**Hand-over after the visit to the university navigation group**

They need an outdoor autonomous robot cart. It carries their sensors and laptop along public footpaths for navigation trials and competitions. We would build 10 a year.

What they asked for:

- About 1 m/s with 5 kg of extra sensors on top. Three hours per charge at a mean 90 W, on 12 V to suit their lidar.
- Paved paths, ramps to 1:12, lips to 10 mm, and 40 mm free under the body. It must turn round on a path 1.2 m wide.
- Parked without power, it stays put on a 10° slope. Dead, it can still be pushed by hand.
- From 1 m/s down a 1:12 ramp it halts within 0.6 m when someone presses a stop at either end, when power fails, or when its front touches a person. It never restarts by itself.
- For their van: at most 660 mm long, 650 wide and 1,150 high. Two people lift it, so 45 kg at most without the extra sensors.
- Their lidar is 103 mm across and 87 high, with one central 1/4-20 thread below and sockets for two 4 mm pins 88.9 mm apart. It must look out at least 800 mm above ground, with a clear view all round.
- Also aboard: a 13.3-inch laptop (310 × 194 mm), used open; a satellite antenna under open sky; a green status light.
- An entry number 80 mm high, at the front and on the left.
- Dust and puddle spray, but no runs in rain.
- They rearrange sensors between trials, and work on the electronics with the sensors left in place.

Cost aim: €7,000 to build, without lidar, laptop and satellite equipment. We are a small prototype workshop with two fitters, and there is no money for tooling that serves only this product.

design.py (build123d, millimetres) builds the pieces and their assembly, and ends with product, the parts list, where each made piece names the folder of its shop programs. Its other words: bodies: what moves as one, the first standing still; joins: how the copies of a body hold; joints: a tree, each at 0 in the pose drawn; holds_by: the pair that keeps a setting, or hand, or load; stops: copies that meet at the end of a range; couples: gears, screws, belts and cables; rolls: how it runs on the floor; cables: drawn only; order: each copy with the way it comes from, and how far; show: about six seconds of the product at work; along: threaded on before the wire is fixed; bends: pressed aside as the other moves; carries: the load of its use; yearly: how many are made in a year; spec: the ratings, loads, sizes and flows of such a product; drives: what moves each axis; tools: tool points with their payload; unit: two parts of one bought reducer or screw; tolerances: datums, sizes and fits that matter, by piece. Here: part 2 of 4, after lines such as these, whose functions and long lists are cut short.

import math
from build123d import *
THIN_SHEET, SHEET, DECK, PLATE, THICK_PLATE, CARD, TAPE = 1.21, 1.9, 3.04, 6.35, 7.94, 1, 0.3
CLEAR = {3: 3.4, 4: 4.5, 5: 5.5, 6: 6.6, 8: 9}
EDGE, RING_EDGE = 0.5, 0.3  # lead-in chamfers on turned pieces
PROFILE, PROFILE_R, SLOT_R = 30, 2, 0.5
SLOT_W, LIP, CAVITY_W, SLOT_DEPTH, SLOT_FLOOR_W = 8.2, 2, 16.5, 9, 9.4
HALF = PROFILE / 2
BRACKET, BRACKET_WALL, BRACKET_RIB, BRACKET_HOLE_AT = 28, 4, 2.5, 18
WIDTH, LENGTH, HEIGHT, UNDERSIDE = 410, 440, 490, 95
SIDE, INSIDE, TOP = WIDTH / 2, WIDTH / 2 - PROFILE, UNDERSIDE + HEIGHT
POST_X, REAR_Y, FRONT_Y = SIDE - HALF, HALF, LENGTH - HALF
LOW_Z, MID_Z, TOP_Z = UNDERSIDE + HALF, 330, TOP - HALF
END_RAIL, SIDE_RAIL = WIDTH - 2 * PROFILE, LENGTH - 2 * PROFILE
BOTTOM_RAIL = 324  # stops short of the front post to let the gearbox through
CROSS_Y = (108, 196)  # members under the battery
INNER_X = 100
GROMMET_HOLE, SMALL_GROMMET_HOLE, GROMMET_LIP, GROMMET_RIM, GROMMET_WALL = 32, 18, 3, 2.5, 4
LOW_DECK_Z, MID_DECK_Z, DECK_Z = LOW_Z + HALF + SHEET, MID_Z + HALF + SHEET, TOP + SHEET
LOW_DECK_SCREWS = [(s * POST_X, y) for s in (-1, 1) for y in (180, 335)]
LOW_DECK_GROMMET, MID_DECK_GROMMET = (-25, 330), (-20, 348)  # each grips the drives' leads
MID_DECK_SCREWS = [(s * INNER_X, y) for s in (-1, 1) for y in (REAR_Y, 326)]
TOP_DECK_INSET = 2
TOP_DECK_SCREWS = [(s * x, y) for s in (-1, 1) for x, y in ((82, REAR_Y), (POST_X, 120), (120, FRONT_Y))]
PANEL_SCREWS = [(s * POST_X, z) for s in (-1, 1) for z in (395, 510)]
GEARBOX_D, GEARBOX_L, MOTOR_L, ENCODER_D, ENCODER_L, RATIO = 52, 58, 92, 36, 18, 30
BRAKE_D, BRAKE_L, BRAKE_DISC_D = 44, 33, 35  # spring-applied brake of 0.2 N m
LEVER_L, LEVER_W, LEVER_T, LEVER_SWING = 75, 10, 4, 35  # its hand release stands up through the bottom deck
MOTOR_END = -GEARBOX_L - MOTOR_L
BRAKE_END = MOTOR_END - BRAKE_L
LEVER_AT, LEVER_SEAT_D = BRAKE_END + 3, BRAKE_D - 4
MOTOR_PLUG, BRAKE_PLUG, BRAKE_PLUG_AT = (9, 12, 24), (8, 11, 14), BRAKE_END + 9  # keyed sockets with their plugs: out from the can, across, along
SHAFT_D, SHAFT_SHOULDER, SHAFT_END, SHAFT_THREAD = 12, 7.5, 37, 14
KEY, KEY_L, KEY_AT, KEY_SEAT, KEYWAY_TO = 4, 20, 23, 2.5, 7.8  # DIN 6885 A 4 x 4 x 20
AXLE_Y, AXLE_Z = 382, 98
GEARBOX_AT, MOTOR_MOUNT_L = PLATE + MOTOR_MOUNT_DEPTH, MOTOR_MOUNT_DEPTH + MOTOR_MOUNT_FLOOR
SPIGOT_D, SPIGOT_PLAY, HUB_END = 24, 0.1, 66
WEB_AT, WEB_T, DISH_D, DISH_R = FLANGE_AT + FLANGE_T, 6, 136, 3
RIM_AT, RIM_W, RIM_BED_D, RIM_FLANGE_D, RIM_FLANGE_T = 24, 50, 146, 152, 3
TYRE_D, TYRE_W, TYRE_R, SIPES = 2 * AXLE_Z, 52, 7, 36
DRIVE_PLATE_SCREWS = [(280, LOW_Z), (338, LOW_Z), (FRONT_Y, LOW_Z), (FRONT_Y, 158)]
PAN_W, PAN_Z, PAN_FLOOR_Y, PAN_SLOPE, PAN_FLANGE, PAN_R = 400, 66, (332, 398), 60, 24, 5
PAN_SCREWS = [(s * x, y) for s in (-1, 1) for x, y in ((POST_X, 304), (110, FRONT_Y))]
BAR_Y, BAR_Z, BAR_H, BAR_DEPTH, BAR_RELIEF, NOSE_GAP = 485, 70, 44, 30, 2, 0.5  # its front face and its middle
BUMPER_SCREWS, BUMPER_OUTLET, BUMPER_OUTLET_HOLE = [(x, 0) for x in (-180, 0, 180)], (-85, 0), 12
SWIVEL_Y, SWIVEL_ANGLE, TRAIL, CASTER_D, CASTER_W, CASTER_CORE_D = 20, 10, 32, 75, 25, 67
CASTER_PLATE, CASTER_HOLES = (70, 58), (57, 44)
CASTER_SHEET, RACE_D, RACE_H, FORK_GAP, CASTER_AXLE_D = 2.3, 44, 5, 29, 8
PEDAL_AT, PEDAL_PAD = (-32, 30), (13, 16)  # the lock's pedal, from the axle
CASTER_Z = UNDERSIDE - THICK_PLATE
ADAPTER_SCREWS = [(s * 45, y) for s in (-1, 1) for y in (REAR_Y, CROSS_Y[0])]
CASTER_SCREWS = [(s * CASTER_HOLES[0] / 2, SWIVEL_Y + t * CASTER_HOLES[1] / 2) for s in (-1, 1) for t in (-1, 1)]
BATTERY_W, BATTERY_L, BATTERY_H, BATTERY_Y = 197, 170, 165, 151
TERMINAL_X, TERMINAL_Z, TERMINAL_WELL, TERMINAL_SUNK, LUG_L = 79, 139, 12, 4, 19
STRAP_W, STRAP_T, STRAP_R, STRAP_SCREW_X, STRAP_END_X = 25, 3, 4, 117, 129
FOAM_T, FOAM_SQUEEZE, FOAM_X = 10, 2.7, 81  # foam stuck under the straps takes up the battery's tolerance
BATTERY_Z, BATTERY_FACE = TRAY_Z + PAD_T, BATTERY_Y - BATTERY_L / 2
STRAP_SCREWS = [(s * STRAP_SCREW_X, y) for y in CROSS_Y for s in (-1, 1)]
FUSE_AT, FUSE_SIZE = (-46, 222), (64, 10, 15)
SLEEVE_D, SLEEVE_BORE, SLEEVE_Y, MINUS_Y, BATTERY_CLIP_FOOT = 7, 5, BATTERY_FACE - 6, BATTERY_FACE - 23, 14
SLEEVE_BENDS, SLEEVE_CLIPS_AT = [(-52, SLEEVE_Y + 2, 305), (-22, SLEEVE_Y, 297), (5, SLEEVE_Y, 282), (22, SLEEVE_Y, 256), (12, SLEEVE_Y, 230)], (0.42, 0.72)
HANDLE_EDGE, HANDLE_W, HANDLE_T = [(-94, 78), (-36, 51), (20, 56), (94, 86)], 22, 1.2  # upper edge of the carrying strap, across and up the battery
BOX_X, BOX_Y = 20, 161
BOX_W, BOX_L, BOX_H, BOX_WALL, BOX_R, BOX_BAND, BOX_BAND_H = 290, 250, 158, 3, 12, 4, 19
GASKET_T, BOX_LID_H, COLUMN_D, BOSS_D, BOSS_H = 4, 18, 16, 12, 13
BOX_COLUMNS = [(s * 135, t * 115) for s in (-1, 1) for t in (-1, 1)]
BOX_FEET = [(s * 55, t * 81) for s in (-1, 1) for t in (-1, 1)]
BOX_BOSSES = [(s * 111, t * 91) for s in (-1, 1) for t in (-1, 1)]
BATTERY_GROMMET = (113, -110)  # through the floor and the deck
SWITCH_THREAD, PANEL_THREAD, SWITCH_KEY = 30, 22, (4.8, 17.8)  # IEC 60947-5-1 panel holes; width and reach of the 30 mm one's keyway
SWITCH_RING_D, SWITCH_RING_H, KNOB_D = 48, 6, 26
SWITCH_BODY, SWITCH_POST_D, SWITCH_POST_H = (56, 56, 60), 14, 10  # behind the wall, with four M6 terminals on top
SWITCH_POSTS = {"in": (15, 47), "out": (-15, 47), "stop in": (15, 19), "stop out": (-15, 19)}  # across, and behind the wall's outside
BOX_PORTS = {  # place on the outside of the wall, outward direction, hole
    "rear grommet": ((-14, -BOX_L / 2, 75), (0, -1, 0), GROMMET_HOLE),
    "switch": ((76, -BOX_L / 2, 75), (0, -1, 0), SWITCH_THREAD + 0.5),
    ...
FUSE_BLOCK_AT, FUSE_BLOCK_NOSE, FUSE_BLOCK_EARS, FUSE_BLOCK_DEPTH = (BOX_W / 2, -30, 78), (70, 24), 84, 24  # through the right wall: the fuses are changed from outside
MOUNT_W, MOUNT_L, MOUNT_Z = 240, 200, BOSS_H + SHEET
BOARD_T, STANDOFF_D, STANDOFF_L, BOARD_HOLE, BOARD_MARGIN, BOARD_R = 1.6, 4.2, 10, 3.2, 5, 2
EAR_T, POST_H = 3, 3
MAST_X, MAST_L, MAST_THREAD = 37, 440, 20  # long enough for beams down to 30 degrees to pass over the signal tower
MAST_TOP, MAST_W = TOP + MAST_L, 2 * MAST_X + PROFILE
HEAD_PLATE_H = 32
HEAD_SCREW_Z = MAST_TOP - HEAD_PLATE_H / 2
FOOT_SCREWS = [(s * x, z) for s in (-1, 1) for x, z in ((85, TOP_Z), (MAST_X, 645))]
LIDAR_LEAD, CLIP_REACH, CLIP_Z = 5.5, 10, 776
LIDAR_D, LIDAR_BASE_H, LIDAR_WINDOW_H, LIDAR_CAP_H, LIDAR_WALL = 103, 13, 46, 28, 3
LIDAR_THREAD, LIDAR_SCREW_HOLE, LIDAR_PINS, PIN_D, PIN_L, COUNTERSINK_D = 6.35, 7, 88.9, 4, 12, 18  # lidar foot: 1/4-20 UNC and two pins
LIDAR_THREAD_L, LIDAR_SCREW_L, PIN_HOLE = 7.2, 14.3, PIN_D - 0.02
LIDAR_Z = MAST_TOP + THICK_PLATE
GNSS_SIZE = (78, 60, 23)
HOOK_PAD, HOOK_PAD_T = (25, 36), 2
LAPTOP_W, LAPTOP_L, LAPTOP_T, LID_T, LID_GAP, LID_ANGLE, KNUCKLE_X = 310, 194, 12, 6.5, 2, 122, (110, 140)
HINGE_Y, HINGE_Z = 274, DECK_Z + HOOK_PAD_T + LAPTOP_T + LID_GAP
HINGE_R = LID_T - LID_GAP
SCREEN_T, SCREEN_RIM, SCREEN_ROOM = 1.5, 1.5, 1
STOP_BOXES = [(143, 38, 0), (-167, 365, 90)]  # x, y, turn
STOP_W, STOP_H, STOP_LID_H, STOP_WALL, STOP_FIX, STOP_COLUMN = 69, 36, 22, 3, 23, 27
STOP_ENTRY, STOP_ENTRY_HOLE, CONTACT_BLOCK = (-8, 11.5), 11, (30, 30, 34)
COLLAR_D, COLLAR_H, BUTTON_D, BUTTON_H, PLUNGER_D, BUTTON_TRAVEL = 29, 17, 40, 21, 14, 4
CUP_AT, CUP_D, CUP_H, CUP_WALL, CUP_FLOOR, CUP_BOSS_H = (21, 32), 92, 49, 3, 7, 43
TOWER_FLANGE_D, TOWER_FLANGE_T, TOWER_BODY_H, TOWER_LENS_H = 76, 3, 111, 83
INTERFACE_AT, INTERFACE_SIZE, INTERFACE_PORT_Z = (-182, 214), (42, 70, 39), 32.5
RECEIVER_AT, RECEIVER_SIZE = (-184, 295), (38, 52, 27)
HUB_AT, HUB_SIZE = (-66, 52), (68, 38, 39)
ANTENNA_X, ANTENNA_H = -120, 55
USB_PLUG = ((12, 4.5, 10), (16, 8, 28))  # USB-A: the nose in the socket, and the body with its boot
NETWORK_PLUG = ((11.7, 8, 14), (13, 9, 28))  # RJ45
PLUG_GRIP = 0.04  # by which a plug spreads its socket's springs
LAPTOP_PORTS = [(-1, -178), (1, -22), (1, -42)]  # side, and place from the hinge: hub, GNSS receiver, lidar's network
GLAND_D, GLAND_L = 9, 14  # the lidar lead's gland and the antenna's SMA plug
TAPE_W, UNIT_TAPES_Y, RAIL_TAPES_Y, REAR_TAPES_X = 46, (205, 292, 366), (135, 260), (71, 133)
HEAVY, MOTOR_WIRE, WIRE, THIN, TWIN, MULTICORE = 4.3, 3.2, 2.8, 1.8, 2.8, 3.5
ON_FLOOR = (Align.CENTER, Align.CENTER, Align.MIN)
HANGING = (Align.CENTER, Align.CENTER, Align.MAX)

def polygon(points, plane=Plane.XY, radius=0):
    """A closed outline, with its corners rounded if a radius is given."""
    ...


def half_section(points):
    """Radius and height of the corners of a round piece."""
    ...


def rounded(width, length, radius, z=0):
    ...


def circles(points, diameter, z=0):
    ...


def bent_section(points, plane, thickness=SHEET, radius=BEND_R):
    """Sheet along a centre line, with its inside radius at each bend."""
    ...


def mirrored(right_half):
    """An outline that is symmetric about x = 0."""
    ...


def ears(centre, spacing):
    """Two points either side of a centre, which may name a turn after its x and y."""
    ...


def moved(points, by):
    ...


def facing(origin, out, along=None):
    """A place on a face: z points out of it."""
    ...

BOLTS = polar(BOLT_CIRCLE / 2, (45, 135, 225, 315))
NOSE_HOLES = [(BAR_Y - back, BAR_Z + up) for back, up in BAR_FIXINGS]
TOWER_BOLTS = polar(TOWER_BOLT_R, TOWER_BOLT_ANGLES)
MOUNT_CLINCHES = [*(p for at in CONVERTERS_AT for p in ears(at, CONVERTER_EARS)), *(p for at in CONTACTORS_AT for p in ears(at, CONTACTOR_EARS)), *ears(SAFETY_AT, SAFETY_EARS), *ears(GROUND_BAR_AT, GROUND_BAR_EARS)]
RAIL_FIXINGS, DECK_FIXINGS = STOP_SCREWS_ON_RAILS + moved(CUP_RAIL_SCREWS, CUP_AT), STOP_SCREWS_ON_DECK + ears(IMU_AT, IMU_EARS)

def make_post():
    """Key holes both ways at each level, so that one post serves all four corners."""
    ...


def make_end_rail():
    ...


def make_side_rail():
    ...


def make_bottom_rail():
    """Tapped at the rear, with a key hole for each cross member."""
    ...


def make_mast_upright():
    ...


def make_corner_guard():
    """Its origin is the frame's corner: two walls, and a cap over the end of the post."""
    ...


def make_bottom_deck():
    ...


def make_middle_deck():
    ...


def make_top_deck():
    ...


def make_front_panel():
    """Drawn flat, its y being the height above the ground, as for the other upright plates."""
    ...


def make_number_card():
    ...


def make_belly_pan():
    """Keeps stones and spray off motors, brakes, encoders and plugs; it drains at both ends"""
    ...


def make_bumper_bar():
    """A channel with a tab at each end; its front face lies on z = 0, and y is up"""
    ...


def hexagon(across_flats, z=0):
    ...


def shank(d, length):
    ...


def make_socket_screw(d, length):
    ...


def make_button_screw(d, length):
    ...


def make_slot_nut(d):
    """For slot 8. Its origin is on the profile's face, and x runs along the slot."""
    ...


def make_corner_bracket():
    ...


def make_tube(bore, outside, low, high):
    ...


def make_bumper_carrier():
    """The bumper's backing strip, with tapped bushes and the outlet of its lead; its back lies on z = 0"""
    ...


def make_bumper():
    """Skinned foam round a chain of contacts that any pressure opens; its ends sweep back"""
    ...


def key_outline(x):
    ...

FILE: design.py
def make_motor_stator():
    """Can, magnets, end shields, and the socket of its brushes."""
    outside, front = GEARBOX_D / 2, -GEARBOX_L
    section = [(4.05, front), (outside - 1, front), (outside, front - 1), (outside, MOTOR_END + 1), (outside - 1, MOTOR_END), (4.05, MOTOR_END), (4.05, MOTOR_END + 7)]
    section += [(24, MOTOR_END + 7), (24, front - 66), (18.5, front - 66), (18.5, front - 14), (24, front - 14), (24, front - 7), (4.05, front - 7)]
    with BuildPart() as stator:
        revolve(half_section(section), Axis.Z)
        with Locations((outside - 1, 0, MOTOR_END + 1)):
            Box(MOTOR_PLUG[0] + 1, *MOTOR_PLUG[1:], align=(Align.MIN, Align.CENTER, Align.MIN))
    return stator.part


def make_motor_rotor():
    """Sun pinion, armature, commutator and brake disc on one shaft, which ends in the encoder."""
    front = -GEARBOX_L
    section = [(0, -40), (4, -40), (4, front - 7.1), (6, front - 7.1), (13, front - 10), (13, front - 15), (18, front - 15), (18, front - 65), (13, front - 65), (13, front - 70)]
    section += [(9, front - 72), (9, MOTOR_END + 7.1), (4, MOTOR_END + 7.1), (4, MOTOR_END - 4.1), (BRAKE_DISC_D / 2, MOTOR_END - 4.1), (BRAKE_DISC_D / 2, MOTOR_END - 6.9), (4, MOTOR_END - 6.9)]
    section += [(4, BRAKE_END - 4), (12, BRAKE_END - 4), (12, BRAKE_END - 8), (0, BRAKE_END - 8)]
    with BuildPart() as rotor:
        revolve(half_section(section), Axis.Z)
    return rotor.part


def make_motor_brake():
    """Springs clamp the rotor's disc unless the coil draws the armature off it; drawn released, in one"""
    with BuildPart() as brake:
        add(make_tube(8.1, BRAKE_D, BRAKE_END, MOTOR_END))
        extrude(circles([(0, 0)], BRAKE_DISC_D + 2, MOTOR_END - 4), amount=-3, mode=Mode.SUBTRACT)
        add(make_tube(LEVER_SEAT_D, BRAKE_D + 2, LEVER_AT, LEVER_AT + LEVER_T), mode=Mode.SUBTRACT)
        with Locations((BRAKE_D / 2 - 1, 0, BRAKE_PLUG_AT)):  # socket of the coil and of the lever's switch
            Box(BRAKE_PLUG[0] + 1, *BRAKE_PLUG[1:], align=(Align.MIN, Align.CENTER, Align.MIN))
    return brake.part


def make_brake_lever():
    """A cam ring with an arm that stands above the deck: swung back, it holds the brake off and opens a switch."""
    with BuildPart() as lever:
        with BuildSketch(Plane.XY.offset(LEVER_AT + 0.1)):
            Circle(BRAKE_D / 2)
            SlotCenterPoint((LEVER_L / 2, 0), (LEVER_L - LEVER_W / 2, 0), LEVER_W)
            Circle(LEVER_SEAT_D / 2 + 0.1, mode=Mode.SUBTRACT)
        extrude(amount=LEVER_T - 0.2)
    return lever.part


def make_encoder():
    with BuildPart() as encoder:
        extrude(circles([(0, 0)], ENCODER_D, BRAKE_END), amount=-ENCODER_L)
        fillet(encoder.edges().sort_by(Axis.Z)[0], 2)
        extrude(circles([(0, 0)], ENCODER_D - 4, BRAKE_END), amount=-10, mode=Mode.SUBTRACT)
        with Locations((0, 0, BRAKE_END - ENCODER_L)):
            Box(6, 12, 4, align=HANGING)
    return encoder.part


def make_key():
    with BuildPart() as key:
        extrude(key_outline(SHAFT_D / 2 - KEY_SEAT), amount=KEY)
    return key.part


def make_wheel_rim():
    """The wheel's moulded disc; the steel sleeves in its screw holes are drawn in one with it"""
    inner, outer, web_face = RIM_AT, RIM_AT + RIM_W, WEB_AT + WEB_T
    bore, dish, bed, flange = SPIGOT_D / 2, DISH_D / 2, RIM_BED_D / 2, RIM_FLANGE_D / 2
    section = [(bore, WEB_AT), (dish, WEB_AT), (dish, inner), (flange, inner), (flange, inner + RIM_FLANGE_T), (bed, inner + RIM_FLANGE_T)]
    section += [(bed, outer - RIM_FLANGE_T), (flange, outer - RIM_FLANGE_T), (flange, outer), (dish, outer), (dish, web_face), (bore, web_face)]
    with BuildPart() as rim:
        revolve(half_section(section), Axis.Z)
        fillet([e for e in rim.edges().filter_by(GeomType.CIRCLE).filter_by_position(Axis.Z, WEB_AT, web_face) if e.radius > bore + 1], DISH_R)
        rounds = rim.edges().filter_by(GeomType.CIRCLE)
        chamfer(rounds.group_by(Axis.Z)[0] + rounds.group_by(Axis.Z)[-1] + rounds.group_by(SortBy.RADIUS)[1], EDGE)
        with Locations(*BOLTS):
            Hole(CLEAR[5] / 2)
    return rim.part


def make_tyre():
    """The wheel's maker moulds it onto the disc."""
    middle, tread = RIM_AT + RIM_W / 2, TYRE_D / 2
    bed, rebate, between = RIM_BED_D / 2, RIM_FLANGE_D / 2, RIM_W / 2 - RIM_FLANGE_T
    half = [(between, bed), (between, rebate), (TYRE_W / 2, rebate), (TYRE_W / 2, tread)]
    with BuildPart() as tyre:
        revolve(half_section([(r, middle + z) for z, r in mirrored(half)]), Axis.Z)
        fillet(tyre.edges().filter_by(GeomType.CIRCLE).group_by(SortBy.RADIUS)[-1], TYRE_R)
        for z in (middle - 5, middle + 5):
            revolve(half_section([(tread - 1.5, z - 0.8), (tread + 1, z - 0.8), (tread + 1, z + 0.8), (tread - 1.5, z + 0.8)]), Axis.Z, mode=Mode.SUBTRACT)
        with PolarLocations(tread, SIPES):
            with Locations(*(Pos(0, 0, middle + s * 15) * Rot(s * 40, 0, 0) for s in (-1, 1))):
                Box(3, 1.6, 20, mode=Mode.SUBTRACT)
    return tyre.part


CROWN_Z = -CASTER_SHEET - RACE_H - 0.1  # below the caster's mounting face
CASTER_AXLE = Plane.YZ.shift_origin((0, -TRAIL, CASTER_D / 2 - CASTER_Z))


def make_caster_plate():
    """Top plate, ball race and riveted kingpin."""
    under = CROWN_Z - CASTER_SHEET - 0.1
    with BuildPart() as plate:
        extrude(rounded(*CASTER_PLATE, 6), amount=-CASTER_SHEET)
        revolve(half_section([(0, -CASTER_SHEET), (RACE_D / 2 - 4, -CASTER_SHEET), (RACE_D / 2, CROWN_Z + 2), (RACE_D / 2, CROWN_Z + 0.1), (5, CROWN_Z + 0.1), (5, under), (9, under), (7, under - 2), (0, under - 2)]), Axis.Z)
        with Locations(*moved(CASTER_SCREWS, (0, -SWIVEL_Y))):
            Hole(3.25)
    return plate.part


def make_caster_fork():
    """The pedal of the wheel lock, on its right cheek, is drawn released and in one with it"""
    axle_z, outside = CASTER_D / 2 - CASTER_Z, FORK_GAP / 2 + CASTER_SHEET
    cheek, (back, up), (wide, long) = CASTER_AXLE.offset(outside), PEDAL_AT, PEDAL_PAD
    with BuildPart() as fork:
        extrude(polygon([(18, CROWN_Z), (-TRAIL + 4, CROWN_Z), (-TRAIL - 10, axle_z - 8), (-TRAIL + 8, axle_z - 8), (14, axle_z + 16)], Plane.YZ), amount=outside, both=True)
        fillet(fork.edges().filter_by(Axis.X).group_by(Axis.Z)[0], 7)
        with Locations((0, 0, CROWN_Z - CASTER_SHEET)):
            Box(FORK_GAP, 2 * CASTER_D, CASTER_D, align=HANGING, mode=Mode.SUBTRACT)
        extrude(circles([(0, 0)], RACE_D + 2, CROWN_Z), amount=-CASTER_SHEET)
        Hole(5.05)
        extrude(polygon([(11, -10), (11, 10), (back + long / 2, up), (back - long / 2, up), (back - long / 2, up - 12), (-8, -10)], cheek, 2), amount=CASTER_SHEET, dir=(1, 0, 0))
        with Locations(cheek):
            Cylinder(6, CASTER_SHEET, align=ON_FLOOR, mode=Mode.SUBTRACT)
            with Locations((back, up, 0)):
                Box(long, CASTER_SHEET, wide, align=(Align.CENTER, Align.MAX, Align.MIN))
        with Locations(CASTER_AXLE):
            Hole(CASTER_AXLE_D / 2)
    return fork.part


def make_caster_axle():
    outside, r = FORK_GAP / 2 + CASTER_SHEET, CASTER_AXLE_D / 2
    with BuildPart() as axle:
        revolve(half_section([(z, x) for x, z in mirrored([(outside + 2.5, 0), (outside + 2.5, 4), (outside + 1, 6), (outside, 6), (outside, r)])]), Axis.Z)
    return axle.part


def make_caster_wheel():
    boss, r = FORK_GAP / 2 - 0.2, CASTER_CORE_D / 2
    half = [(boss, CASTER_AXLE_D / 2 + 0.05), (boss, 9), (CASTER_W / 2 - 3, 11), (CASTER_W / 2 - 3, r - 7), (CASTER_W / 2, r - 5), (CASTER_W / 2, r), (3, r), (3, r + 1.5)]
    with BuildPart() as wheel:
        revolve(half_section([(z, x) for x, z in mirrored(half)]), Axis.Z)
    return wheel.part


def make_caster_tread():
    with BuildPart() as tread:
        Cylinder(CASTER_D / 2, CASTER_W)
        fillet(tread.edges().filter_by(GeomType.CIRCLE), 3.5)
        Hole(CASTER_CORE_D / 2)
        Cylinder(CASTER_CORE_D / 2 + 1.5, 6, mode=Mode.SUBTRACT)
    return tread.part


# ---------------------------------------------------------------- Bought: battery and its fittings


def make_battery():
    rear = -BATTERY_L / 2
    with BuildPart() as battery:
        Box(BATTERY_W, BATTERY_L, BATTERY_H, align=ON_FLOOR)
        fillet(battery.edges().filter_by(Axis.Y), 5)
        with Locations((0, rear + 22, BATTERY_H / 2)):  # seam of the lid
            Box(BATTERY_W + 2, 1.5, BATTERY_H + 2, mode=Mode.SUBTRACT)
            Box(BATTERY_W - 4, 1.5, BATTERY_H - 4)
        with Locations(*((s * (BATTERY_W / 2 - 18), rear, BATTERY_H - 22) for s in (-1, 1))):  # terminal wells
            Box(42, 2 * TERMINAL_WELL, 50, mode=Mode.SUBTRACT)
        with Locations((25, rear, 86)):  # recess of the carrying handle
            Box(104, 4, 16, mode=Mode.SUBTRACT)
        with Locations(*(facing((s * TERMINAL_X, rear + TERMINAL_SUNK, TERMINAL_Z), (0, -1, 0)) for s in (-1, 1))):
            Cylinder(8, TERMINAL_WELL, align=HANGING)
            Cylinder(3, 12, align=HANGING, mode=Mode.SUBTRACT)
        handle = [*HANDLE_EDGE, *moved(reversed(HANDLE_EDGE), (0, -HANDLE_W))]  # its carrying strap lies across the lid; drawn in one with it
        extrude(polygon(handle, Plane.XZ.offset(-rear), 3), amount=HANDLE_T, dir=(0, -1, 0))
    return battery.part


def make_foam_pad():
    with BuildPart() as pad:
        Box(STRAP_W, STRAP_W, FOAM_T, align=ON_FLOOR)
    return pad.part


def make_cable_lug():
    with BuildPart() as lug:
        Cylinder(6, 1, align=ON_FLOOR)
        Box(LUG_L, 6, 1, align=(Align.MIN, Align.CENTER, Align.MIN))
        with Locations((LUG_L, 0, 0)):
            Box(8, 6, 5, align=(Align.MAX, Align.CENTER, Align.MIN))
        Hole(3.2)
    return lug.part


def make_terminal_boot():
    with BuildPart() as boot:
        extrude(circles([(0, 0)], 27, -6), amount=16)
        fillet(boot.edges().sort_by(Axis.Z)[-1], 4)
        extrude(circles([(0, 0)], 15.4, -6), amount=12.5, mode=Mode.SUBTRACT)
        with Locations((0, 0, -6)):
            Box(15, 7, 12, align=(Align.MIN, Align.CENTER, Align.MIN), mode=Mode.SUBTRACT)
    return boot.part


def make_fuse_holder():
    with BuildPart() as holder:
        Box(*FUSE_SIZE, align=(Align.CENTER, Align.MAX, Align.CENTER))
        fillet(holder.edges().filter_by(Axis.X), 2)
    return holder.part


def make_tape(outline):
    with BuildPart() as tape:
        extrude(polygon(outline, Plane.XZ), amount=TAPE, dir=(0, -1, 0))
    return tape.part


def make_strip(line):
    """Tape along a line in x and z, drawn from a rail's upper outer edge."""
    with BuildPart() as tape:
        extrude(bent_section(line, Plane.XZ, TAPE, 1), amount=TAPE_W / 2, both=True)
    return tape.part


def make_unit_tape():
    """From the top rail up the side of a unit."""
    return make_strip([(-TAPE / 2, -20), (-TAPE / 2, 3), (TOP_DECK_INSET - TAPE / 2, 12), (TOP_DECK_INSET - TAPE / 2, 26)])


def make_rail_tape():
    """Over the edge of the middle rail."""
    return make_strip([(-TAPE / 2, -25), (-TAPE / 2, TAPE / 2), (26, TAPE / 2)])


def make_fuse_tape():
    """Over the fuse holder and down onto the battery on both sides of it; its origin is on the battery's face."""
    lying, raised, edge = -TAPE / 2, -FUSE_SIZE[1] - TAPE / 2, FUSE_SIZE[2] / 2 + 2
    line = [(lying, -40), (lying, -edge - 8), (raised, -edge), (raised, edge), (lying, edge + 8), (lying, 40)]
    with BuildPart() as tape:
        extrude(bent_section(line, Plane.YZ, TAPE), amount=FUSE_SIZE[0], both=True)
        extrude(polygon([(-22, -6), (10, -36), (49, 20), (32, 28)], Plane.XZ), amount=2 * FUSE_SIZE[1], both=True, mode=Mode.INTERSECT)
    return tape.part


def make_mast_tape():
    """From the right upright over the top edge of the laptop's lid."""
    turn = math.radians(LID_ANGLE)
    on_lid = lambda along, off: (HINGE_Y - along * math.cos(turn) - off * math.sin(turn), HINGE_Z + along * math.sin(turn) - off * math.cos(turn))
    mast = LENGTH - PROFILE - TAPE / 2
    line = [(mast, MAST_TOP - HEAD_PLATE_H - 1), (mast, 835), on_lid(LAPTOP_L + 1, LID_GAP + TAPE / 2), on_lid(LAPTOP_L - 26, LID_GAP + TAPE / 2)]
    with BuildPart() as tape:
        extrude(bent_section(line, Plane.YZ, TAPE), amount=MAST_W, both=True)
        extrude(polygon([(16, 870), (50, 870), (54, 796), (60, 796), (56, 735), (-22, 745), (-10, 796), (2, 796)], Plane.XZ), amount=LENGTH, dir=(0, 1, 0), mode=Mode.INTERSECT)
    return tape.part


# ---------------------------------------------------------------- Bought: control box and its electrics


def port(name):
    at, out, _ = BOX_PORTS[name]
    return facing(at, out, (1, 0, 0) if out[1] else (0, 1, 0))


FUSE_PORT = facing(FUSE_BLOCK_AT, (1, 0, 0), (0, 1, 0))
FUSE_SCREWS = ears((0, 0), FUSE_BLOCK_EARS)


def make_control_box():
    with BuildPart() as box:
        extrude(rounded(BOX_W, BOX_L, BOX_R), amount=BOX_H)
        fillet(box.edges().group_by(Axis.Z)[0], 3)
        extrude(rounded(BOX_W + 2 * BOX_BAND, BOX_L + 2 * BOX_BAND, BOX_R + BOX_BAND, BOX_H), amount=-BOX_BAND_H)
        extrude(rounded(BOX_W - 2 * BOX_WALL, BOX_L - 2 * BOX_WALL, BOX_R - BOX_WALL, BOX_WALL), amount=BOX_H, mode=Mode.SUBTRACT)
        extrude(circles(BOX_COLUMNS, COLUMN_D, BOX_WALL), amount=BOX_H - BOX_WALL)
        extrude(circles(BOX_FEET + BOX_BOSSES, BOSS_D, BOX_WALL), amount=BOSS_H - BOX_WALL)
        extrude(circles(BOX_COLUMNS, 4, BOX_H), amount=-12, mode=Mode.SUBTRACT)
        extrude(circles(BOX_BOSSES, 4, BOSS_H), amount=-9, mode=Mode.SUBTRACT)
        extrude(circles(BOX_FEET, 4), amount=9, mode=Mode.SUBTRACT)
        extrude(circles([BATTERY_GROMMET], SMALL_GROMMET_HOLE), amount=BOX_WALL, mode=Mode.SUBTRACT)
        for name, (_, _, hole) in BOX_PORTS.items():
            with Locations(port(name)):
                Hole(hole / 2, BOX_WALL + 1)
        with Locations(port("switch")):
            Box(*SWITCH_KEY, BOX_WALL, align=(Align.CENTER, Align.MIN, Align.MAX), mode=Mode.SUBTRACT)
        with Locations(FUSE_PORT):
            Box(FUSE_BLOCK_NOSE[0] + 0.6, FUSE_BLOCK_NOSE[1] + 0.6, BOX_WALL, align=HANGING, mode=Mode.SUBTRACT)
            with Locations(*FUSE_SCREWS):
                Hole(CLEAR[4] / 2, BOX_WALL + 1)
    return box.part


def make_box_gasket():
    with BuildPart() as gasket:
        extrude(rounded(BOX_W + 2 * BOX_BAND - 1, BOX_L + 2 * BOX_BAND - 1, BOX_R + BOX_BAND), amount=GASKET_T)
        extrude(rounded(BOX_W - 2 * BOX_WALL, BOX_L - 2 * BOX_WALL, BOX_R - BOX_WALL), amount=GASKET_T, mode=Mode.SUBTRACT)
        extrude(circles(BOX_COLUMNS, COLUMN_D), amount=GASKET_T)
        with Locations(*BOX_COLUMNS):
            Hole(CLEAR[4] / 2)
    return gasket.part


def make_box_lid():
    with BuildPart() as lid:
        extrude(rounded(BOX_W + 2 * BOX_BAND, BOX_L + 2 * BOX_BAND, BOX_R + BOX_BAND), amount=BOX_LID_H)
        fillet(lid.edges().group_by(Axis.Z)[-1], 3)
        extrude(rounded(BOX_W, BOX_L, BOX_R), amount=BOX_LID_H - BOX_WALL, mode=Mode.SUBTRACT)
        extrude(circles(BOX_COLUMNS, COLUMN_D), amount=BOX_LID_H - BOX_WALL)
        with Locations(*((x, y, BOX_LID_H) for x, y in BOX_COLUMNS)):
            CounterBoreHole(CLEAR[4] / 2, 4, 5)
    return lid.part


def make_panel_fitting(thread, bezel, front, depth, bore=0):
    """A bezel outside the wall, a threaded barrel through it, and the body behind."""
    with BuildPart() as fitting:
        Cylinder(bezel / 2, front, align=ON_FLOOR)
        fillet(fitting.edges().sort_by(Axis.Z)[-1], 1.5)
        Cylinder(thread / 2, 12, align=HANGING)
        Cylinder(thread / 2 - 1.5, depth, align=HANGING)
        if bore:
            extrude(circles([(0, 0)], bore, front), amount=-front + 1, mode=Mode.SUBTRACT)
    return fitting.part


def make_main_switch():
    """Its body seats on the inside of the wall; its collar comes through, and a key keeps it from turning"""
    width, height, depth = SWITCH_BODY
    with BuildPart() as switch:
        extrude(rounded(width, height, 4, -BOX_WALL), amount=-depth)
        extrude(circles([(0, 0)], SWITCH_THREAD, -BOX_WALL), amount=BOX_WALL + SWITCH_RING_H)
        with Locations((0, 0, -BOX_WALL)):
            Box(SWITCH_KEY[0] - 0.3, SWITCH_KEY[1] - 0.3, BOX_WALL - 0.3, align=(Align.CENTER, Align.MIN, Align.MIN))
        extrude(circles([(0, 0)], KNOB_D, 1), amount=SWITCH_RING_H, mode=Mode.SUBTRACT)
        with Locations(*(facing((x, height / 2, -back), (0, 1, 0)) for x, back in SWITCH_POSTS.values())):
            Cylinder(SWITCH_POST_D / 2, SWITCH_POST_H / 2, align=ON_FLOOR)
            Cylinder(3, SWITCH_POST_H, align=ON_FLOOR)
    return switch.part


def make_switch_ring():
    """The round nut that draws the switch against the wall."""
    with BuildPart() as ring:
        Cylinder(SWITCH_RING_D / 2, SWITCH_RING_H, align=ON_FLOOR)
        fillet(ring.edges().sort_by(Axis.Z)[-1], 1.5)
        Hole(SWITCH_THREAD / 2)
    return ring.part


def make_switch_knob():
    with BuildPart() as knob:
        Cylinder(KNOB_D / 2 - 0.2, 4, align=ON_FLOOR)
        with Locations((0, 0, 4)):
            Box(24, 6, 4, align=ON_FLOOR)
        fillet(knob.edges().group_by(Axis.Z)[-1], 1.5)
    return knob.part


def make_socket_cap():
    with BuildPart() as cap:
        revolve(half_section([(0, 2), (8, 2), (8, 6), (12.5, 6), (12.5, 8), (11.5, 9), (0, 9)]), Axis.Z)
    return cap.part


def make_vent():
    """It breathes through a membrane that keeps water out."""
    with BuildPart() as vent:
        add(make_panel_fitting(PANEL_THREAD, 28, 5, 13))
        with PolarLocations(5.5, 6):
            Cylinder(2, 5, align=ON_FLOOR, mode=Mode.SUBTRACT)
    return vent.part


def make_usb_outlet():
    """A bulkhead socket with its right-angled plug, which points along x."""
    with BuildPart() as outlet:
        add(make_panel_fitting(PANEL_THREAD, 28, 8, 16))
        Cylinder(11, 32, align=ON_FLOOR)
        with Locations(facing((0, 0, 21), (1, 0, 0))):
            Cylinder(10, 44, align=ON_FLOOR)
            Cylinder(6, 62, align=ON_FLOOR)
    return outlet.part


def make_panel_nut(thread, across_flats):
    with BuildPart() as nut:
        extrude(hexagon(across_flats), amount=5)
        Hole(thread / 2)
    return nut.part


def make_eared_unit(size, spacing, terminals=(), fins=0):
    """A potted or moulded block with two fixing ears, and its terminals on top."""
    with BuildPart() as unit:
        extrude(rounded(size[0], size[1], 2), amount=size[2])
        extrude(rounded(spacing + 10, 12, 3), amount=EAR_T)
        with Locations(*ears((0, 0), spacing)):
            Hole(CLEAR[4] / 2)
        if fins:
            with Locations((0, 0, size[2])), GridLocations(0, 5, 1, fins):
                Box(size[0] - 20, 2, 8, mode=Mode.SUBTRACT)
        if terminals:
            extrude(circles(terminals, 6, size[2]), amount=POST_H)
    return unit.part


CONVERTER_POSTS = [(s * 23, t * 9) for s in (-1, 1) for t in (-1, 1)]  # input at +x, plus at +y
FUSE_WAYS = {"charger": -28, "stop": -14, "motors": 0, "logic": 14, "lidar": 28}
FUSE_POSTS = {**{way: (x, 8) for way, x in FUSE_WAYS.items()}, "battery": (-28, -8), "feed": (-14, -8)}  # the charger's way is apart from the bus
GROUND_POSTS = [(x, 0) for x in (-28, -14, 0, 14, 28)]
CONTACTOR_POSTS = {"in": (0, -10), "out": (0, 10), "coil-": (-15, -9), "coil+": (-15, 9), "mirror in": (15, -9), "mirror out": (15, 9)}
SAFETY_ROWS = {5.5: ("S11 S21", "S12 S22", "S33", "S34", "A2", "A1"), -5.5: ("14", "24", "34", "33", "23", "13")}  # each stop lead ends in a two-pole plug
SAFETY_POSTS = {name: (14 * k - 35, y) for y, row in SAFETY_ROWS.items() for k, name in enumerate(row)}


def cover_catches():
    """A bead inside each long wall of the cover, and its groove in the block."""
    return Locations(*(facing((0, s * (FUSE_BLOCK_NOSE[1] / 2 + 0.5), 4), (1, 0, 0)) for s in (-1, 1)))


def make_fuse_block():
    """Its origin is on the outside of the wall; its flange seals against the inside."""
    with BuildPart() as block:
        extrude(rounded(*FUSE_BLOCK_NOSE, 2, 8), amount=POST_H - FUSE_BLOCK_DEPTH - 8)
        extrude(rounded(FUSE_BLOCK_EARS + 12, FUSE_BLOCK_NOSE[1] + 14, 4, -BOX_WALL), amount=-7)
        extrude(circles(FUSE_SCREWS, 4, -BOX_WALL), amount=-6, mode=Mode.SUBTRACT)
        extrude(circles(FUSE_POSTS.values(), 6, -FUSE_BLOCK_DEPTH), amount=POST_H)
        with Locations(*((x, 0, 8) for x in FUSE_WAYS.values())):
            Box(5, 19, 6, align=ON_FLOOR)
        with cover_catches():
            Cylinder(1, 32, mode=Mode.SUBTRACT)
    return block.part


def make_fuse_cover():
    """It clips over the fuses and pulls off by hand."""
    with BuildPart() as cover:
        extrude(rounded(FUSE_BLOCK_NOSE[0] + 4, FUSE_BLOCK_NOSE[1] + 4, 4, 1), amount=16)
        fillet(cover.edges().group_by(Axis.Z)[-1], 2)
        extrude(rounded(*FUSE_BLOCK_NOSE, 2, 1), amount=14, mode=Mode.SUBTRACT)
        with cover_catches():
            Cylinder(0.95, 30)
    return cover.part


# ---------------------------------------------------------------- Bought: lidar, laptop, tower, stop boxes, small units


def make_lidar_base():
    with BuildPart() as base:
        Cylinder(LIDAR_D / 2, LIDAR_BASE_H, align=ON_FLOOR)
        chamfer(base.edges().sort_by(Axis.Z)[0], 1)
        extrude(circles([(0, 0)], 30, LIDAR_BASE_H), amount=2)  # seat and spindle of the rotor
        extrude(circles([(0, 0)], 12, LIDAR_BASE_H), amount=LIDAR_WINDOW_H + LIDAR_CAP_H - 10)
        with Locations(facing((0, -LIDAR_D / 2 + 2, LIDAR_BASE_H / 2), (0, -1, 0))):
            Cylinder(5, 7, align=ON_FLOOR)
        extrude(circles([(0, 0)], LIDAR_THREAD), amount=LIDAR_THREAD_L, mode=Mode.SUBTRACT)
        extrude(circles([(0, -LIDAR_PINS / 2), (0, LIDAR_PINS / 2)], PIN_D + 0.2), amount=6, mode=Mode.SUBTRACT)
    return base.part


def make_lidar_cap():
    with BuildPart() as cap:
        Cylinder(LIDAR_D / 2, LIDAR_CAP_H, align=ON_FLOOR)
        fillet(cap.edges().sort_by(Axis.Z)[-1], 2.5)
        Cylinder(LIDAR_D / 2 - LIDAR_WALL, LIDAR_CAP_H - LIDAR_WALL, align=ON_FLOOR, mode=Mode.SUBTRACT)
    return cap.part


def make_lidar_rotor():
    """The lens frame, with a sending and a receiving lens"""
    with BuildPart() as rotor:
        Cylinder(LIDAR_D / 2 - 7, LIDAR_WINDOW_H + 14, align=ON_FLOOR)
        Hole(6.05)
        with Locations((0, LIDAR_D / 2, LIDAR_WINDOW_H / 2)):
            Box(LIDAR_D, 46, 36, mode=Mode.SUBTRACT)
        with Locations(*(facing((s * 16, LIDAR_D / 2 - 23, LIDAR_WINDOW_H / 2), (0, 1, 0)) for s in (-1, 1))):
            Cylinder(12.8, 4, align=ON_FLOOR)
    return rotor.part


def make_gnss_antenna():
    width, length, height = GNSS_SIZE
    with BuildPart() as antenna:
        extrude(rounded(width, length, 16), amount=10)
        extrude(rounded(width - 12, length - 4, 14, 10), amount=height - 10, taper=12)
        fillet(antenna.edges().group_by(Axis.Z)[-1], 3)
    return antenna.part


def make_plug(nose, body):
    """Its origin is on the socket's face; the nose goes in along -z."""
    with BuildPart() as plug:
        extrude(rounded(*body[:2], 2), amount=body[2] - 8)
        Cylinder(3.2, body[2], align=ON_FLOOR)
        Box(nose[0], nose[1] + PLUG_GRIP, nose[2], align=HANGING)
    return plug.part


LAPTOP_SOCKETS = [facing((s * LAPTOP_W / 2, y, -LID_GAP - 4.5), (s, 0, 0), (0, 1, 0)) for s, y in LAPTOP_PORTS]
HUB_SOCKETS = [facing((-HUB_SIZE[0] / 2, y, 10), (-1, 0, 0), (0, 0, 1)) for y in (12, 1)]  # inertial sensor, controller
RECEIVER_SOCKET, RECEIVER_AERIAL = (facing((RECEIVER_SIZE[0] / 2, y, 7), (1, 0, 0), (0, 1, 0)) for y in (-5, 13))
NETWORK_SOCKET, LIDAR_GLAND = (facing((x, INTERFACE_SIZE[1] / 2, INTERFACE_PORT_Z), (0, 1, 0), (1, 0, 0)) for x in (-8, 10))


def make_laptop_base():
    """Its origin is on the hinge."""
    top = -LID_GAP
    with BuildPart() as base:
        extrude(polygon(mirrored([(LAPTOP_W / 2, -LAPTOP_L), (LAPTOP_W / 2, -HINGE_R - 1)]), Plane.XY.offset(top), 6), amount=LAPTOP_T, dir=(0, 0, -1))
        chamfer(base.edges().group_by(Axis.Z)[0], 3)
        with Locations((0, -68, top)):
            Box(282, 104, 2.5, align=HANGING, mode=Mode.SUBTRACT)
        with Locations((0, -157, top)):
            Box(104, 60, 0.5, align=HANGING, mode=Mode.SUBTRACT)
        with Locations(*((s * sum(KNUCKLE_X) / 2, 0, 0) for s in (-1, 1))):
            Cylinder(HINGE_R, KNUCKLE_X[1] - KNUCKLE_X[0] - 0.4, rotation=(0, 90, 0))
            Cylinder(2, KNUCKLE_X[1] - KNUCKLE_X[0] + 16, rotation=(0, 90, 0))
            with Locations((0, -5, top)):
                Box(KNUCKLE_X[1] - KNUCKLE_X[0] - 0.4, 10, LAPTOP_T - 3, align=HANGING)
        with Locations(*LAPTOP_SOCKETS):
            Box(*USB_PLUG[0], align=HANGING, mode=Mode.SUBTRACT)
    return base.part


def make_laptop_keyboard():
    with BuildPart() as keyboard:
        with Locations((0, -68, -LID_GAP - 2.5)):
            Box(282, 104, 1, align=ON_FLOOR)
            with GridLocations(20, 20, 14, 5):
                Box(17, 17, 2.2, align=ON_FLOOR)
    return keyboard.part


def screen_outline(inset):
    return polygon(mirrored([(LAPTOP_W / 2 - inset, inset - LAPTOP_L), (LAPTOP_W / 2 - inset, -6 - inset)]), Plane.XY.offset(-LID_GAP), 2)

def make_laptop_lid():
    """Drawn shut."""
    with BuildPart() as lid:
        extrude(polygon(mirrored([(LAPTOP_W / 2, -LAPTOP_L), (LAPTOP_W / 2, 0)]), Plane.XY.offset(-LID_GAP)), amount=LID_T, dir=(0, 0, 1))
        fillet(lid.edges().filter_by(Axis.Z).group_by(Axis.Y)[0], 4)
        Cylinder(HINGE_R, LAPTOP_W, rotation=(0, 90, 0))
        with Locations(*((s * sum(KNUCKLE_X) / 2, 0, 0) for s in (-1, 1))):
            Box(KNUCKLE_X[1] - KNUCKLE_X[0], 14, 14, mode=Mode.SUBTRACT)
            Cylinder(2.03, KNUCKLE_X[1] - KNUCKLE_X[0] + 18, rotation=(0, 90, 0), mode=Mode.SUBTRACT)
        extrude(screen_outline(SCREEN_RIM), amount=SCREEN_T, dir=(0, 0, 1), mode=Mode.SUBTRACT)
    return lid.part


def make_laptop_screen():
    with BuildPart() as screen:
        extrude(screen_outline(SCREEN_RIM + SCREEN_ROOM), amount=SCREEN_T, dir=(0, 0, 1))
    return screen.part


TOWER_BEAD = [(r, TOWER_BODY_H + z) for r, z in ((21, 0), (21, 3), (21.8, 3), (21, 6))]  # the lens snaps over it


def make_tower_body():
    with BuildPart() as body:
        with BuildSketch(Plane.XZ):
            with BuildLine():
                Polyline((12.5, 24), (12.5, 41), (8.5, 43), (8.5, 51), (20, 51), (21, 53), (26.5, 100), (25, TOWER_BODY_H), *TOWER_BEAD, (0, TOWER_BODY_H + 6), (0, 0), (TOWER_FLANGE_D / 2, 0), (TOWER_FLANGE_D / 2, TOWER_FLANGE_T), (23, TOWER_FLANGE_T))
                RadiusArc((23, TOWER_FLANGE_T), (12.5, 24), 28)
            make_face()
        revolve(axis=Axis.Z)
        Cylinder(5, TOWER_BODY_H - 10, align=ON_FLOOR, mode=Mode.SUBTRACT)
        with Locations(*TOWER_BOLTS):
            Hole(CLEAR[4] / 2)
    return body.part


def make_tower_lens():
    with BuildPart() as lens:
        Cone(24.5, 21.5, TOWER_LENS_H, align=ON_FLOOR)
        fillet(lens.edges().sort_by(Axis.Z)[-1], 3)
        Cone(22.5, 19.5, TOWER_LENS_H - 2.5, align=ON_FLOOR, mode=Mode.SUBTRACT)
        add(make_tube(42, 46, 0, 3))
    return lens.part


STOP_COLUMNS = [(s * STOP_COLUMN, s * STOP_COLUMN) for s in (-1, 1)]
STOP_TOP = STOP_H + STOP_LID_H
STOP_PORT = facing((STOP_ENTRY[0], -STOP_W / 2, STOP_ENTRY[1]), (0, -1, 0), (1, 0, 0))


def make_stop_box():
    with BuildPart() as box:
        extrude(rounded(STOP_W, STOP_W, 6), amount=STOP_H)
        extrude(rounded(STOP_W - 2 * STOP_WALL, STOP_W - 2 * STOP_WALL, 3, STOP_WALL), amount=STOP_H, mode=Mode.SUBTRACT)
        extrude(circles(STOP_COLUMNS, 11), amount=STOP_H)
        extrude(circles(STOP_COLUMNS, 4, STOP_H), amount=-12, mode=Mode.SUBTRACT)
        with Locations((-STOP_FIX, STOP_FIX), (STOP_FIX, -STOP_FIX)):
            Hole(CLEAR[4] / 2)
        with Locations(STOP_PORT):
            Hole(STOP_ENTRY_HOLE / 2, STOP_WALL + 1)
    return box.part


def make_stop_lid():
    with BuildPart() as lid:
        extrude(rounded(STOP_W + 3, STOP_W + 3, 7, STOP_H), amount=STOP_LID_H)
        fillet(lid.edges().group_by(Axis.Z)[-1], 3)
        extrude(rounded(STOP_W - 2 * STOP_WALL, STOP_W - 2 * STOP_WALL, 3, STOP_H), amount=STOP_LID_H - STOP_WALL, mode=Mode.SUBTRACT)
        extrude(circles(STOP_COLUMNS, 11, STOP_H), amount=STOP_LID_H - STOP_WALL)
        Hole(PANEL_THREAD / 2)
        with Locations(*((x, y, STOP_TOP) for x, y in STOP_COLUMNS)):
            CounterBoreHole(CLEAR[4] / 2, 3.8, 5)
    return lid.part


def make_stop_switch():
    """Collar, 22 mm barrel and contact block; its origin is on the lid."""
    with BuildPart() as switch:
        Cylinder(COLLAR_D / 2, COLLAR_H - BUTTON_TRAVEL, align=ON_FLOOR)
        Cylinder(PANEL_THREAD / 2, STOP_WALL, align=HANGING)
        with Locations((0, 0, -STOP_WALL)):
            Box(*CONTACT_BLOCK, align=HANGING)
        extrude(circles([(0, 0)], PLUNGER_D + 0.2, -6), amount=COLLAR_H + 6, mode=Mode.SUBTRACT)
        extrude(circles([(0, 0)], PLUNGER_D + 5, -6), amount=-BUTTON_TRAVEL - 4, mode=Mode.SUBTRACT)
    return switch.part


def make_stop_button():
    plunger, skirt, low = PLUNGER_D / 2, COLLAR_D / 2 + 0.3, COLLAR_H - BUTTON_TRAVEL - 2
    section = [(0, -9), (plunger + 2, -9), (plunger + 2, -6), (plunger, -6), (plunger, COLLAR_H), (skirt, COLLAR_H), (skirt, low), (skirt + 1.2, low)]
    section += [(skirt + 2.7, low + BUTTON_H - 7), (BUTTON_D / 2, low + BUTTON_H - 5), (BUTTON_D / 2, low + BUTTON_H), (0, low + BUTTON_H)]
    with BuildPart() as button:
        revolve(half_section(section), Axis.Z)
        fillet(button.edges().filter_by(GeomType.CIRCLE).sort_by(Axis.Z)[-1], 2.5)
    return button.part


def make_interface_box():
    width, length, height = INTERFACE_SIZE
    with BuildPart() as box:
        Box(width, length, height, align=ON_FLOOR)
        fillet(box.edges().filter_by(Axis.Y), 3)
        extrude(rounded(width - 12, length - 24, 3, height), amount=11, taper=20)
        with Locations((0, 0, height + 5.5)), Locations((0, 0, -2), (0, 0, 2)):  # grooves round the hump
            Box(width, length, 1.5, mode=Mode.SUBTRACT)
            Box(width - 20, length - 32, 1.5)
        with Locations(NETWORK_SOCKET):
            Box(*NETWORK_PLUG[0], align=HANGING, mode=Mode.SUBTRACT)
        with Locations(LIDAR_GLAND):
            Cylinder(GLAND_D / 2, GLAND_L, align=ON_FLOOR)
        with Locations(facing((2, -length / 2, 15), (0, -1, 0))):  # power plug
            Cylinder(9, 24, align=ON_FLOOR)
            Cylinder(5, 34, align=ON_FLOOR)
    return box.part


def make_interface_plate():
    width, length, height = INTERFACE_SIZE
    with BuildPart() as plate:
        extrude(polygon(mirrored([(width / 2, 0), (width / 2, height)]), Plane.XZ.offset(length / 2), 3), amount=1.5, dir=(0, -1, 0))
        with Locations(facing((2, -length / 2, 15), (0, -1, 0))):
            Hole(9)
        with Locations(facing((0, -length / 2 - 1.5, height / 2), (0, -1, 0), (1, 0, 0))), GridLocations(width - 8, height - 8, 2, 2):  # heads of its four screws
            Cone(2.7, 1.8, 1.6, align=ON_FLOOR)
    return plate.part


def make_gnss_receiver():
    width, length, height = RECEIVER_SIZE
    with BuildPart() as receiver:
        extrude(polygon([(-length / 2, 0), (length / 2, 0), (length / 2 - 16, height), (-length / 2, height)], Plane.YZ, 2), amount=width / 2, both=True)
        with Locations(RECEIVER_SOCKET):
            Box(*USB_PLUG[0], align=HANGING, mode=Mode.SUBTRACT)
        with Locations(RECEIVER_AERIAL):
            Cylinder(GLAND_D / 2, GLAND_L, align=ON_FLOOR)
    return receiver.part


def make_usb_hub():
    width, length, height = HUB_SIZE
    with BuildPart() as hub:
        extrude(polygon([(-width / 2, 0), (width / 2, 0), (width / 2, height - 2), (width / 2 - 16, height), (-width / 2, height / 2)], Plane.XZ, 2), amount=length / 2, both=True)
        with Locations(*HUB_SOCKETS):  # its leads to the laptop, the supply and the antenna are moulded in
            Box(*USB_PLUG[0], align=HANGING, mode=Mode.SUBTRACT)
    return hub.part


def make_rod_antenna():
    with BuildPart() as antenna:
        revolve(half_section([*shank(6, 10), (3, 0), (3, 24), (2.2, 26), (2.2, ANTENNA_H - 1), (1.2, ANTENNA_H), (0, ANTENNA_H)]), Axis.Z)
        extrude(hexagon(10), amount=3)
    return antenna.part


# ---------------------------------------------------------------- Where the pieces go

X, Y, Z = Vector(1, 0, 0), Vector(0, 1, 0), Vector(0, 0, 1)
SIDES = (-1, 1)
WHEELS = (("left", 1, -1), ("right", 2, 1))  # name, copy and side
ENDS = ((REAR_Y, PROFILE, Y), (FRONT_Y, LENGTH - PROFILE, -Y))  # centre line, inner face, inward

PROFILES = {  # length, and the start and direction of each copy
    "Post": (HEIGHT, [((s * POST_X, y, UNDERSIDE), Z) for y in (REAR_Y, FRONT_Y) for s in SIDES]),
    "End rail": (END_RAIL, [((-INSIDE, y, z), X) for z in (LOW_Z, MID_Z, TOP_Z) for y in (REAR_Y, FRONT_Y)] + [((-INSIDE, y, LOW_Z), X) for y in CROSS_Y]),
    "Side rail": (SIDE_RAIL, [((s * x, PROFILE, z), Y) for x, z in ((POST_X, MID_Z), (POST_X, TOP_Z), (INNER_X, MID_Z)) for s in SIDES]),
    "Bottom rail": (BOTTOM_RAIL, [((s * POST_X, PROFILE, LOW_Z), Y) for s in SIDES]),
    "Mast upright": (MAST_L, [((s * MAST_X, FRONT_Y, TOP), Z) for s in SIDES]),
}
BRACKETS = {  # the corner, and the directions of the two legs
    "upright": [(Vector(s * INSIDE, y, z), -s * X, up) for y, _, _ in ENDS for s in SIDES for z, up in ((LOW_Z + HALF, Z), (MID_Z + HALF, Z), (TOP_Z - HALF, -Z))],
    "inner": [(Vector(s * (INNER_X - HALF), face, MID_Z), -s * X, inward) for _, face, inward in ENDS for s in SIDES],
    "mast": [(Vector(s * (MAST_X + HALF), FRONT_Y, TOP), s * X, Z) for s in SIDES],
}
BRACKET_SEATS = {name: [(corner + BRACKET_HOLE_AT * a, b, BRACKET_WALL) for corner, *legs in some for a, b in (legs, legs[::-1])] for name, some in BRACKETS.items()}
BLIND_JOINTS = {  # the end of a rail that is screwed into a slot, and the way out of it
    f"{name}-{number}": [(Vector(start), -way), (Vector(start) + way * PROFILES[name][0], way)][:ends]
    for name, count, ends in (("End rail", 8, 2), ("Side rail", 4, 2), ("Bottom rail", 2, 1))
    for number, (start, way) in enumerate(PROFILES[name][1][:count], 1)
}
DECK_SEATS = {  # the point on the slot, the way out of it, and the thickness that the screw clamps
    "bottom deck": [(Vector(x, y, LOW_Z + HALF), Z, SHEET) for x, y in LOW_DECK_SCREWS],
    "middle deck": [(Vector(x, y, MID_Z + HALF), Z, SHEET) for x, y in MID_DECK_SCREWS],
    "top deck": [(Vector(x, y, TOP), Z, SHEET) for x, y in TOP_DECK_SCREWS],
    "foot plate": [(Vector(x, LENGTH, z), Y, DECK) for x, z in FOOT_SCREWS],
    "head plate": [(Vector(s * MAST_X, LENGTH - PROFILE, HEAD_SCREW_Z), -Y, DECK) for s in SIDES],
}
PANEL_SEATS = {
    "front panel": [(Vector(x, LENGTH, z), Y, THIN_SHEET) for x, z in PANEL_SCREWS],
    "belly pan": [(Vector(x, y, UNDERSIDE), -Z, THIN_SHEET) for x, y in PAN_SCREWS],
}
PLATE_SEATS = {
    "left drive": [(Vector(-SIDE, y, z), -X, PLATE) for y, z in DRIVE_PLATE_SCREWS],
    "right drive": [(Vector(SIDE, y, z), X, PLATE) for y, z in DRIVE_PLATE_SCREWS],
    "straps": [(Vector(x, y, LOW_Z + HALF), Z, 2 * SHEET + STRAP_T) for x, y in STRAP_SCREWS],
}
ADAPTER_SEATS = {"adapter": [(Vector(x, y, UNDERSIDE), -Z, THICK_PLATE) for x, y in ADAPTER_SCREWS]}


def every(groups):
    return [item for group in groups.values() for item in group]


def profile_places(name):
    return [facing(start, way, X if way == Z else Z) for start, way in PROFILES[name][1]]


def screw_places(seats):
    return [facing(at + out * clamped, out) for at, out, clamped in every(seats)]


def host(at, out):
    """The profile in whose slot a nut lies, and the direction of that slot."""
    centre = at - out * HALF
    for name, (length, copies) in PROFILES.items():
        for number, (start, way) in enumerate(copies, 1):
            along = (centre - Vector(start)).dot(way)
            if 0 < along < length and (Vector(start) + way * along - centre).length < 0.1:
                return f"{name}-{number}", way


NUTS = {
    "Slot nut": [(at, out, *host(at, out)) for at, out, _ in [*every(BRACKET_SEATS), *every(DECK_SEATS), *every(PANEL_SEATS), *every(PLATE_SEATS), *every(ADAPTER_SEATS), (Vector(ANTENNA_X, REAR_Y, TOP), Z, SHEET)]],
    "Small slot nut": [(Vector(x, y, TOP), Z, *host(Vector(x, y, TOP), Z)) for x, y in RAIL_FIXINGS],
}
GUARDS = [Pos(s * SIDE, y, TOP) * Rot(0, 0, turn) for s, y, turn in ((-1, 0, 0), (1, 0, 90), (1, LENGTH, 180), (-1, LENGTH, 270))]
GUARDS += [facing((-SIDE, 0, UNDERSIDE), -Z, Y), facing((SIDE, 0, UNDERSIDE), -Z, -X)]
AXLES = [facing((s * SIDE, AXLE_Y, AXLE_Z), s * X, Z) for s in SIDES]
MOTORS = [axle * Pos(0, 0, GEARBOX_AT) for axle in AXLES]
CANS = [facing(motor.position, s * X, -Y) for motor, s in zip(MOTORS, SIDES)]  # motors and brakes are clocked with their sockets aft
BAR = facing((0, BAR_Y, BAR_Z), -Y, X)
BUMPER_CLIP = Vector(BUMPER_OUTLET[0], FRONT_Y, LOW_Z + HALF + CLIP_REACH)
CASTER = Pos(0, SWIVEL_Y, CASTER_Z)
FORK = CASTER * Rot(0, 0, SWIVEL_ANGLE)
CASTER_HUB = FORK * Location(CASTER_AXLE)
TERMINALS = [facing((s * TERMINAL_X, BATTERY_FACE + TERMINAL_SUNK, BATTERY_Z + TERMINAL_Z), -Y, (-0.5 * s, 0, 1)) for s in SIDES]
FUSE = Vector(FUSE_AT[0], BATTERY_FACE - FUSE_SIZE[1] / 2, FUSE_AT[1])
PLUS_LEAD = Spline((TERMINALS[0] * Pos(LUG_L, 0, 2.5)).position, *SLEEVE_BENDS, FUSE + X * FUSE_SIZE[0] / 2, tangents=(Plane(TERMINALS[0]).x_dir, -X), tangent_scalars=(1, 1))
PAIR_Y = MINUS_Y - HEAVY / 2
BOX = Pos(BOX_X, BOX_Y, MID_DECK_Z)
MOUNT = BOX * Pos(0, 0, MOUNT_Z)
ENTRIES = {"rear": BOX * port("rear grommet"), "front": BOX * port("front grommet"), "floor": BOX * Pos(*BATTERY_GROMMET, BOX_WALL) * Rot(0, 0, 90)}
ENTRIES |= {"middle deck": facing((*MID_DECK_GROMMET, MID_Z + HALF), -Z, X), "bottom deck": facing((*LOW_DECK_GROMMET, LOW_Z + HALF), -Z, X)}
BOARD_Z = STANDOFF_L - SHEET
NUT_PORTS = ("usb", "reset", "charge", "vent")
LIDAR = Pos(0, FRONT_Y, LIDAR_Z)
MAST_CLIP = Vector(HALF - MAST_X + CLIP_REACH, FRONT_Y, CLIP_Z)
HINGE = Pos(0, HINGE_Y, HINGE_Z)
LID = HINGE * Rot(-LID_ANGLE, 0, 0)
STOPS = [Pos(x, y, DECK_Z) * Rot(0, 0, turn) for x, y, turn in STOP_BOXES]
CUP = Pos(*CUP_AT, DECK_Z)
TOWER = CUP * Pos(0, 0, CUP_BOSS_H)
ON_PAD = DECK_Z + HOOK_PAD_T
INTERFACE_BOX, RECEIVER, HUB = (Pos(*at, ON_PAD) for at in (INTERFACE_AT, RECEIVER_AT, HUB_AT))
USB_PLUGS = [*(HINGE * socket for socket in LAPTOP_SOCKETS), *(HUB * socket for socket in HUB_SOCKETS), RECEIVER * RECEIVER_SOCKET]
UNIT_SCREWS = {
    "box feet": [facing((x, y, MID_Z + HALF), -Z) for x, y in moved(BOX_FEET, (BOX_X, BOX_Y))],
    "mounting plate": [MOUNT * Pos(x, y) for x, y in BOX_BOSSES],
    "electrics": [MOUNT * Pos(x, y, EAR_T) for x, y in MOUNT_CLINCHES],
    "fuse block": [BOX * FUSE_PORT * Pos(x, y) for x, y in FUSE_SCREWS],
    "top deck": [Pos(x, y, DECK_Z + EAR_T) for x, y in DECK_FIXINGS],
    "bumper": [BAR * Pos(x, y, SHEET) for x, y in BUMPER_SCREWS],
    "tower": [TOWER * Pos(x, y, TOWER_FLANGE_T) for x, y in TOWER_BOLTS],
}
LID_SCREWS = {
    "box": [BOX * Pos(x, y, BOX_H + GASKET_T + BOX_LID_H - 5) for x, y in BOX_COLUMNS],
    "stops": [stop * Pos(x, y, STOP_TOP - 5) for stop in STOPS for x, y in STOP_COLUMNS],
}


def upright(y):
    """A plate that stands across the cart, with its front face at y."""
    return facing((0, y, 0), -Y, X)


def on_plate(at):
    """Where a unit stands on the mounting plate."""
    return MOUNT * Pos(*at[:2]) * Rot(0, 0, at[2])


def heading(angle):
    """A direction across the battery's lid."""
    return X.rotate(Axis.Y, -angle)


def on_battery(at, way):
    """Where a clip holds a lead that runs across the battery's lid."""
    return facing(at, Vector(way.X, 0, way.Z), -Y)


def at_each(places, piece):
    return [place * piece for place in places]


if __name__ == "__main__":
    assembly = Compound(children=[
        *at_each(profile_places("Post"), make_post()),  # Post
        *at_each(profile_places("End rail"), make_end_rail()),  # End rail
        *at_each(profile_places("Side rail"), make_side_rail()),  # Side rail
        *at_each(profile_places("Bottom rail"), make_bottom_rail()),  # Bottom rail
        *at_each(profile_places("Mast upright"), make_mast_upright()),  # Mast upright
        *at_each([facing(corner, b, a) for corner, a, b in every(BRACKETS)], make_corner_bracket()),  # Corner bracket
        *at_each([facing(at, out, way) for at, out, _, way in NUTS["Slot nut"]], make_slot_nut(6)),  # Slot nut
        *at_each([facing(at, out, way) for at, out, _, way in NUTS["Small slot nut"]], make_slot_nut(4)),  # Small slot nut
        *at_each(screw_places(BRACKET_SEATS), make_socket_screw(6, 12)),  # Bracket screw, thread lock
        *at_each([facing(end + out * LIP, out) for end, out in every(BLIND_JOINTS)], make_button_screw(8, 20)),  # Rail screw, thread lock
        *at_each(screw_places(DECK_SEATS), make_button_screw(6, 10)),  # Deck screw, thread lock
        *at_each(screw_places(PANEL_SEATS), make_button_screw(6, 8)),  # Panel screw, thread lock
        *at_each(screw_places(PLATE_SEATS), make_socket_screw(6, 14)),  # Plate screw, thread lock
        *at_each(screw_places(ADAPTER_SEATS), make_socket_screw(6, 16)),  # Adapter screw, thread lock
        *at_each(GUARDS, make_corner_guard()),  # Corner guard
        Pos(0, 0, PAN_Z) * make_belly_pan(),  # Belly pan-1
        BAR * make_bumper_bar(),  # Bumper bar-1
        BAR * make_bumper_carrier(),  # Bumper carrier-1
        BAR * make_bumper(),  # Bumper-1
        *at_each([facing((s * (SIDE + PLATE), y, z), s * X) for s in SIDES for y, z in NOSE_HOLES], make_socket_screw(4, 12)),  # Bar screw, thread lock
        Pos(0, 0, LOW_DECK_Z - SHEET) * make_bottom_deck(),  # Bottom deck-1
        Pos(0, 0, MID_DECK_Z - SHEET) * make_middle_deck(),  # Middle deck-1
        Pos(0, 0, TOP) * make_top_deck(),  # Top deck-1
        upright(LENGTH + THIN_SHEET) * make_front_panel(),  # Front panel-1
        facing((-SIDE - CARD, 0, 0), X, Y) * make_number_card(),  # Number card-1
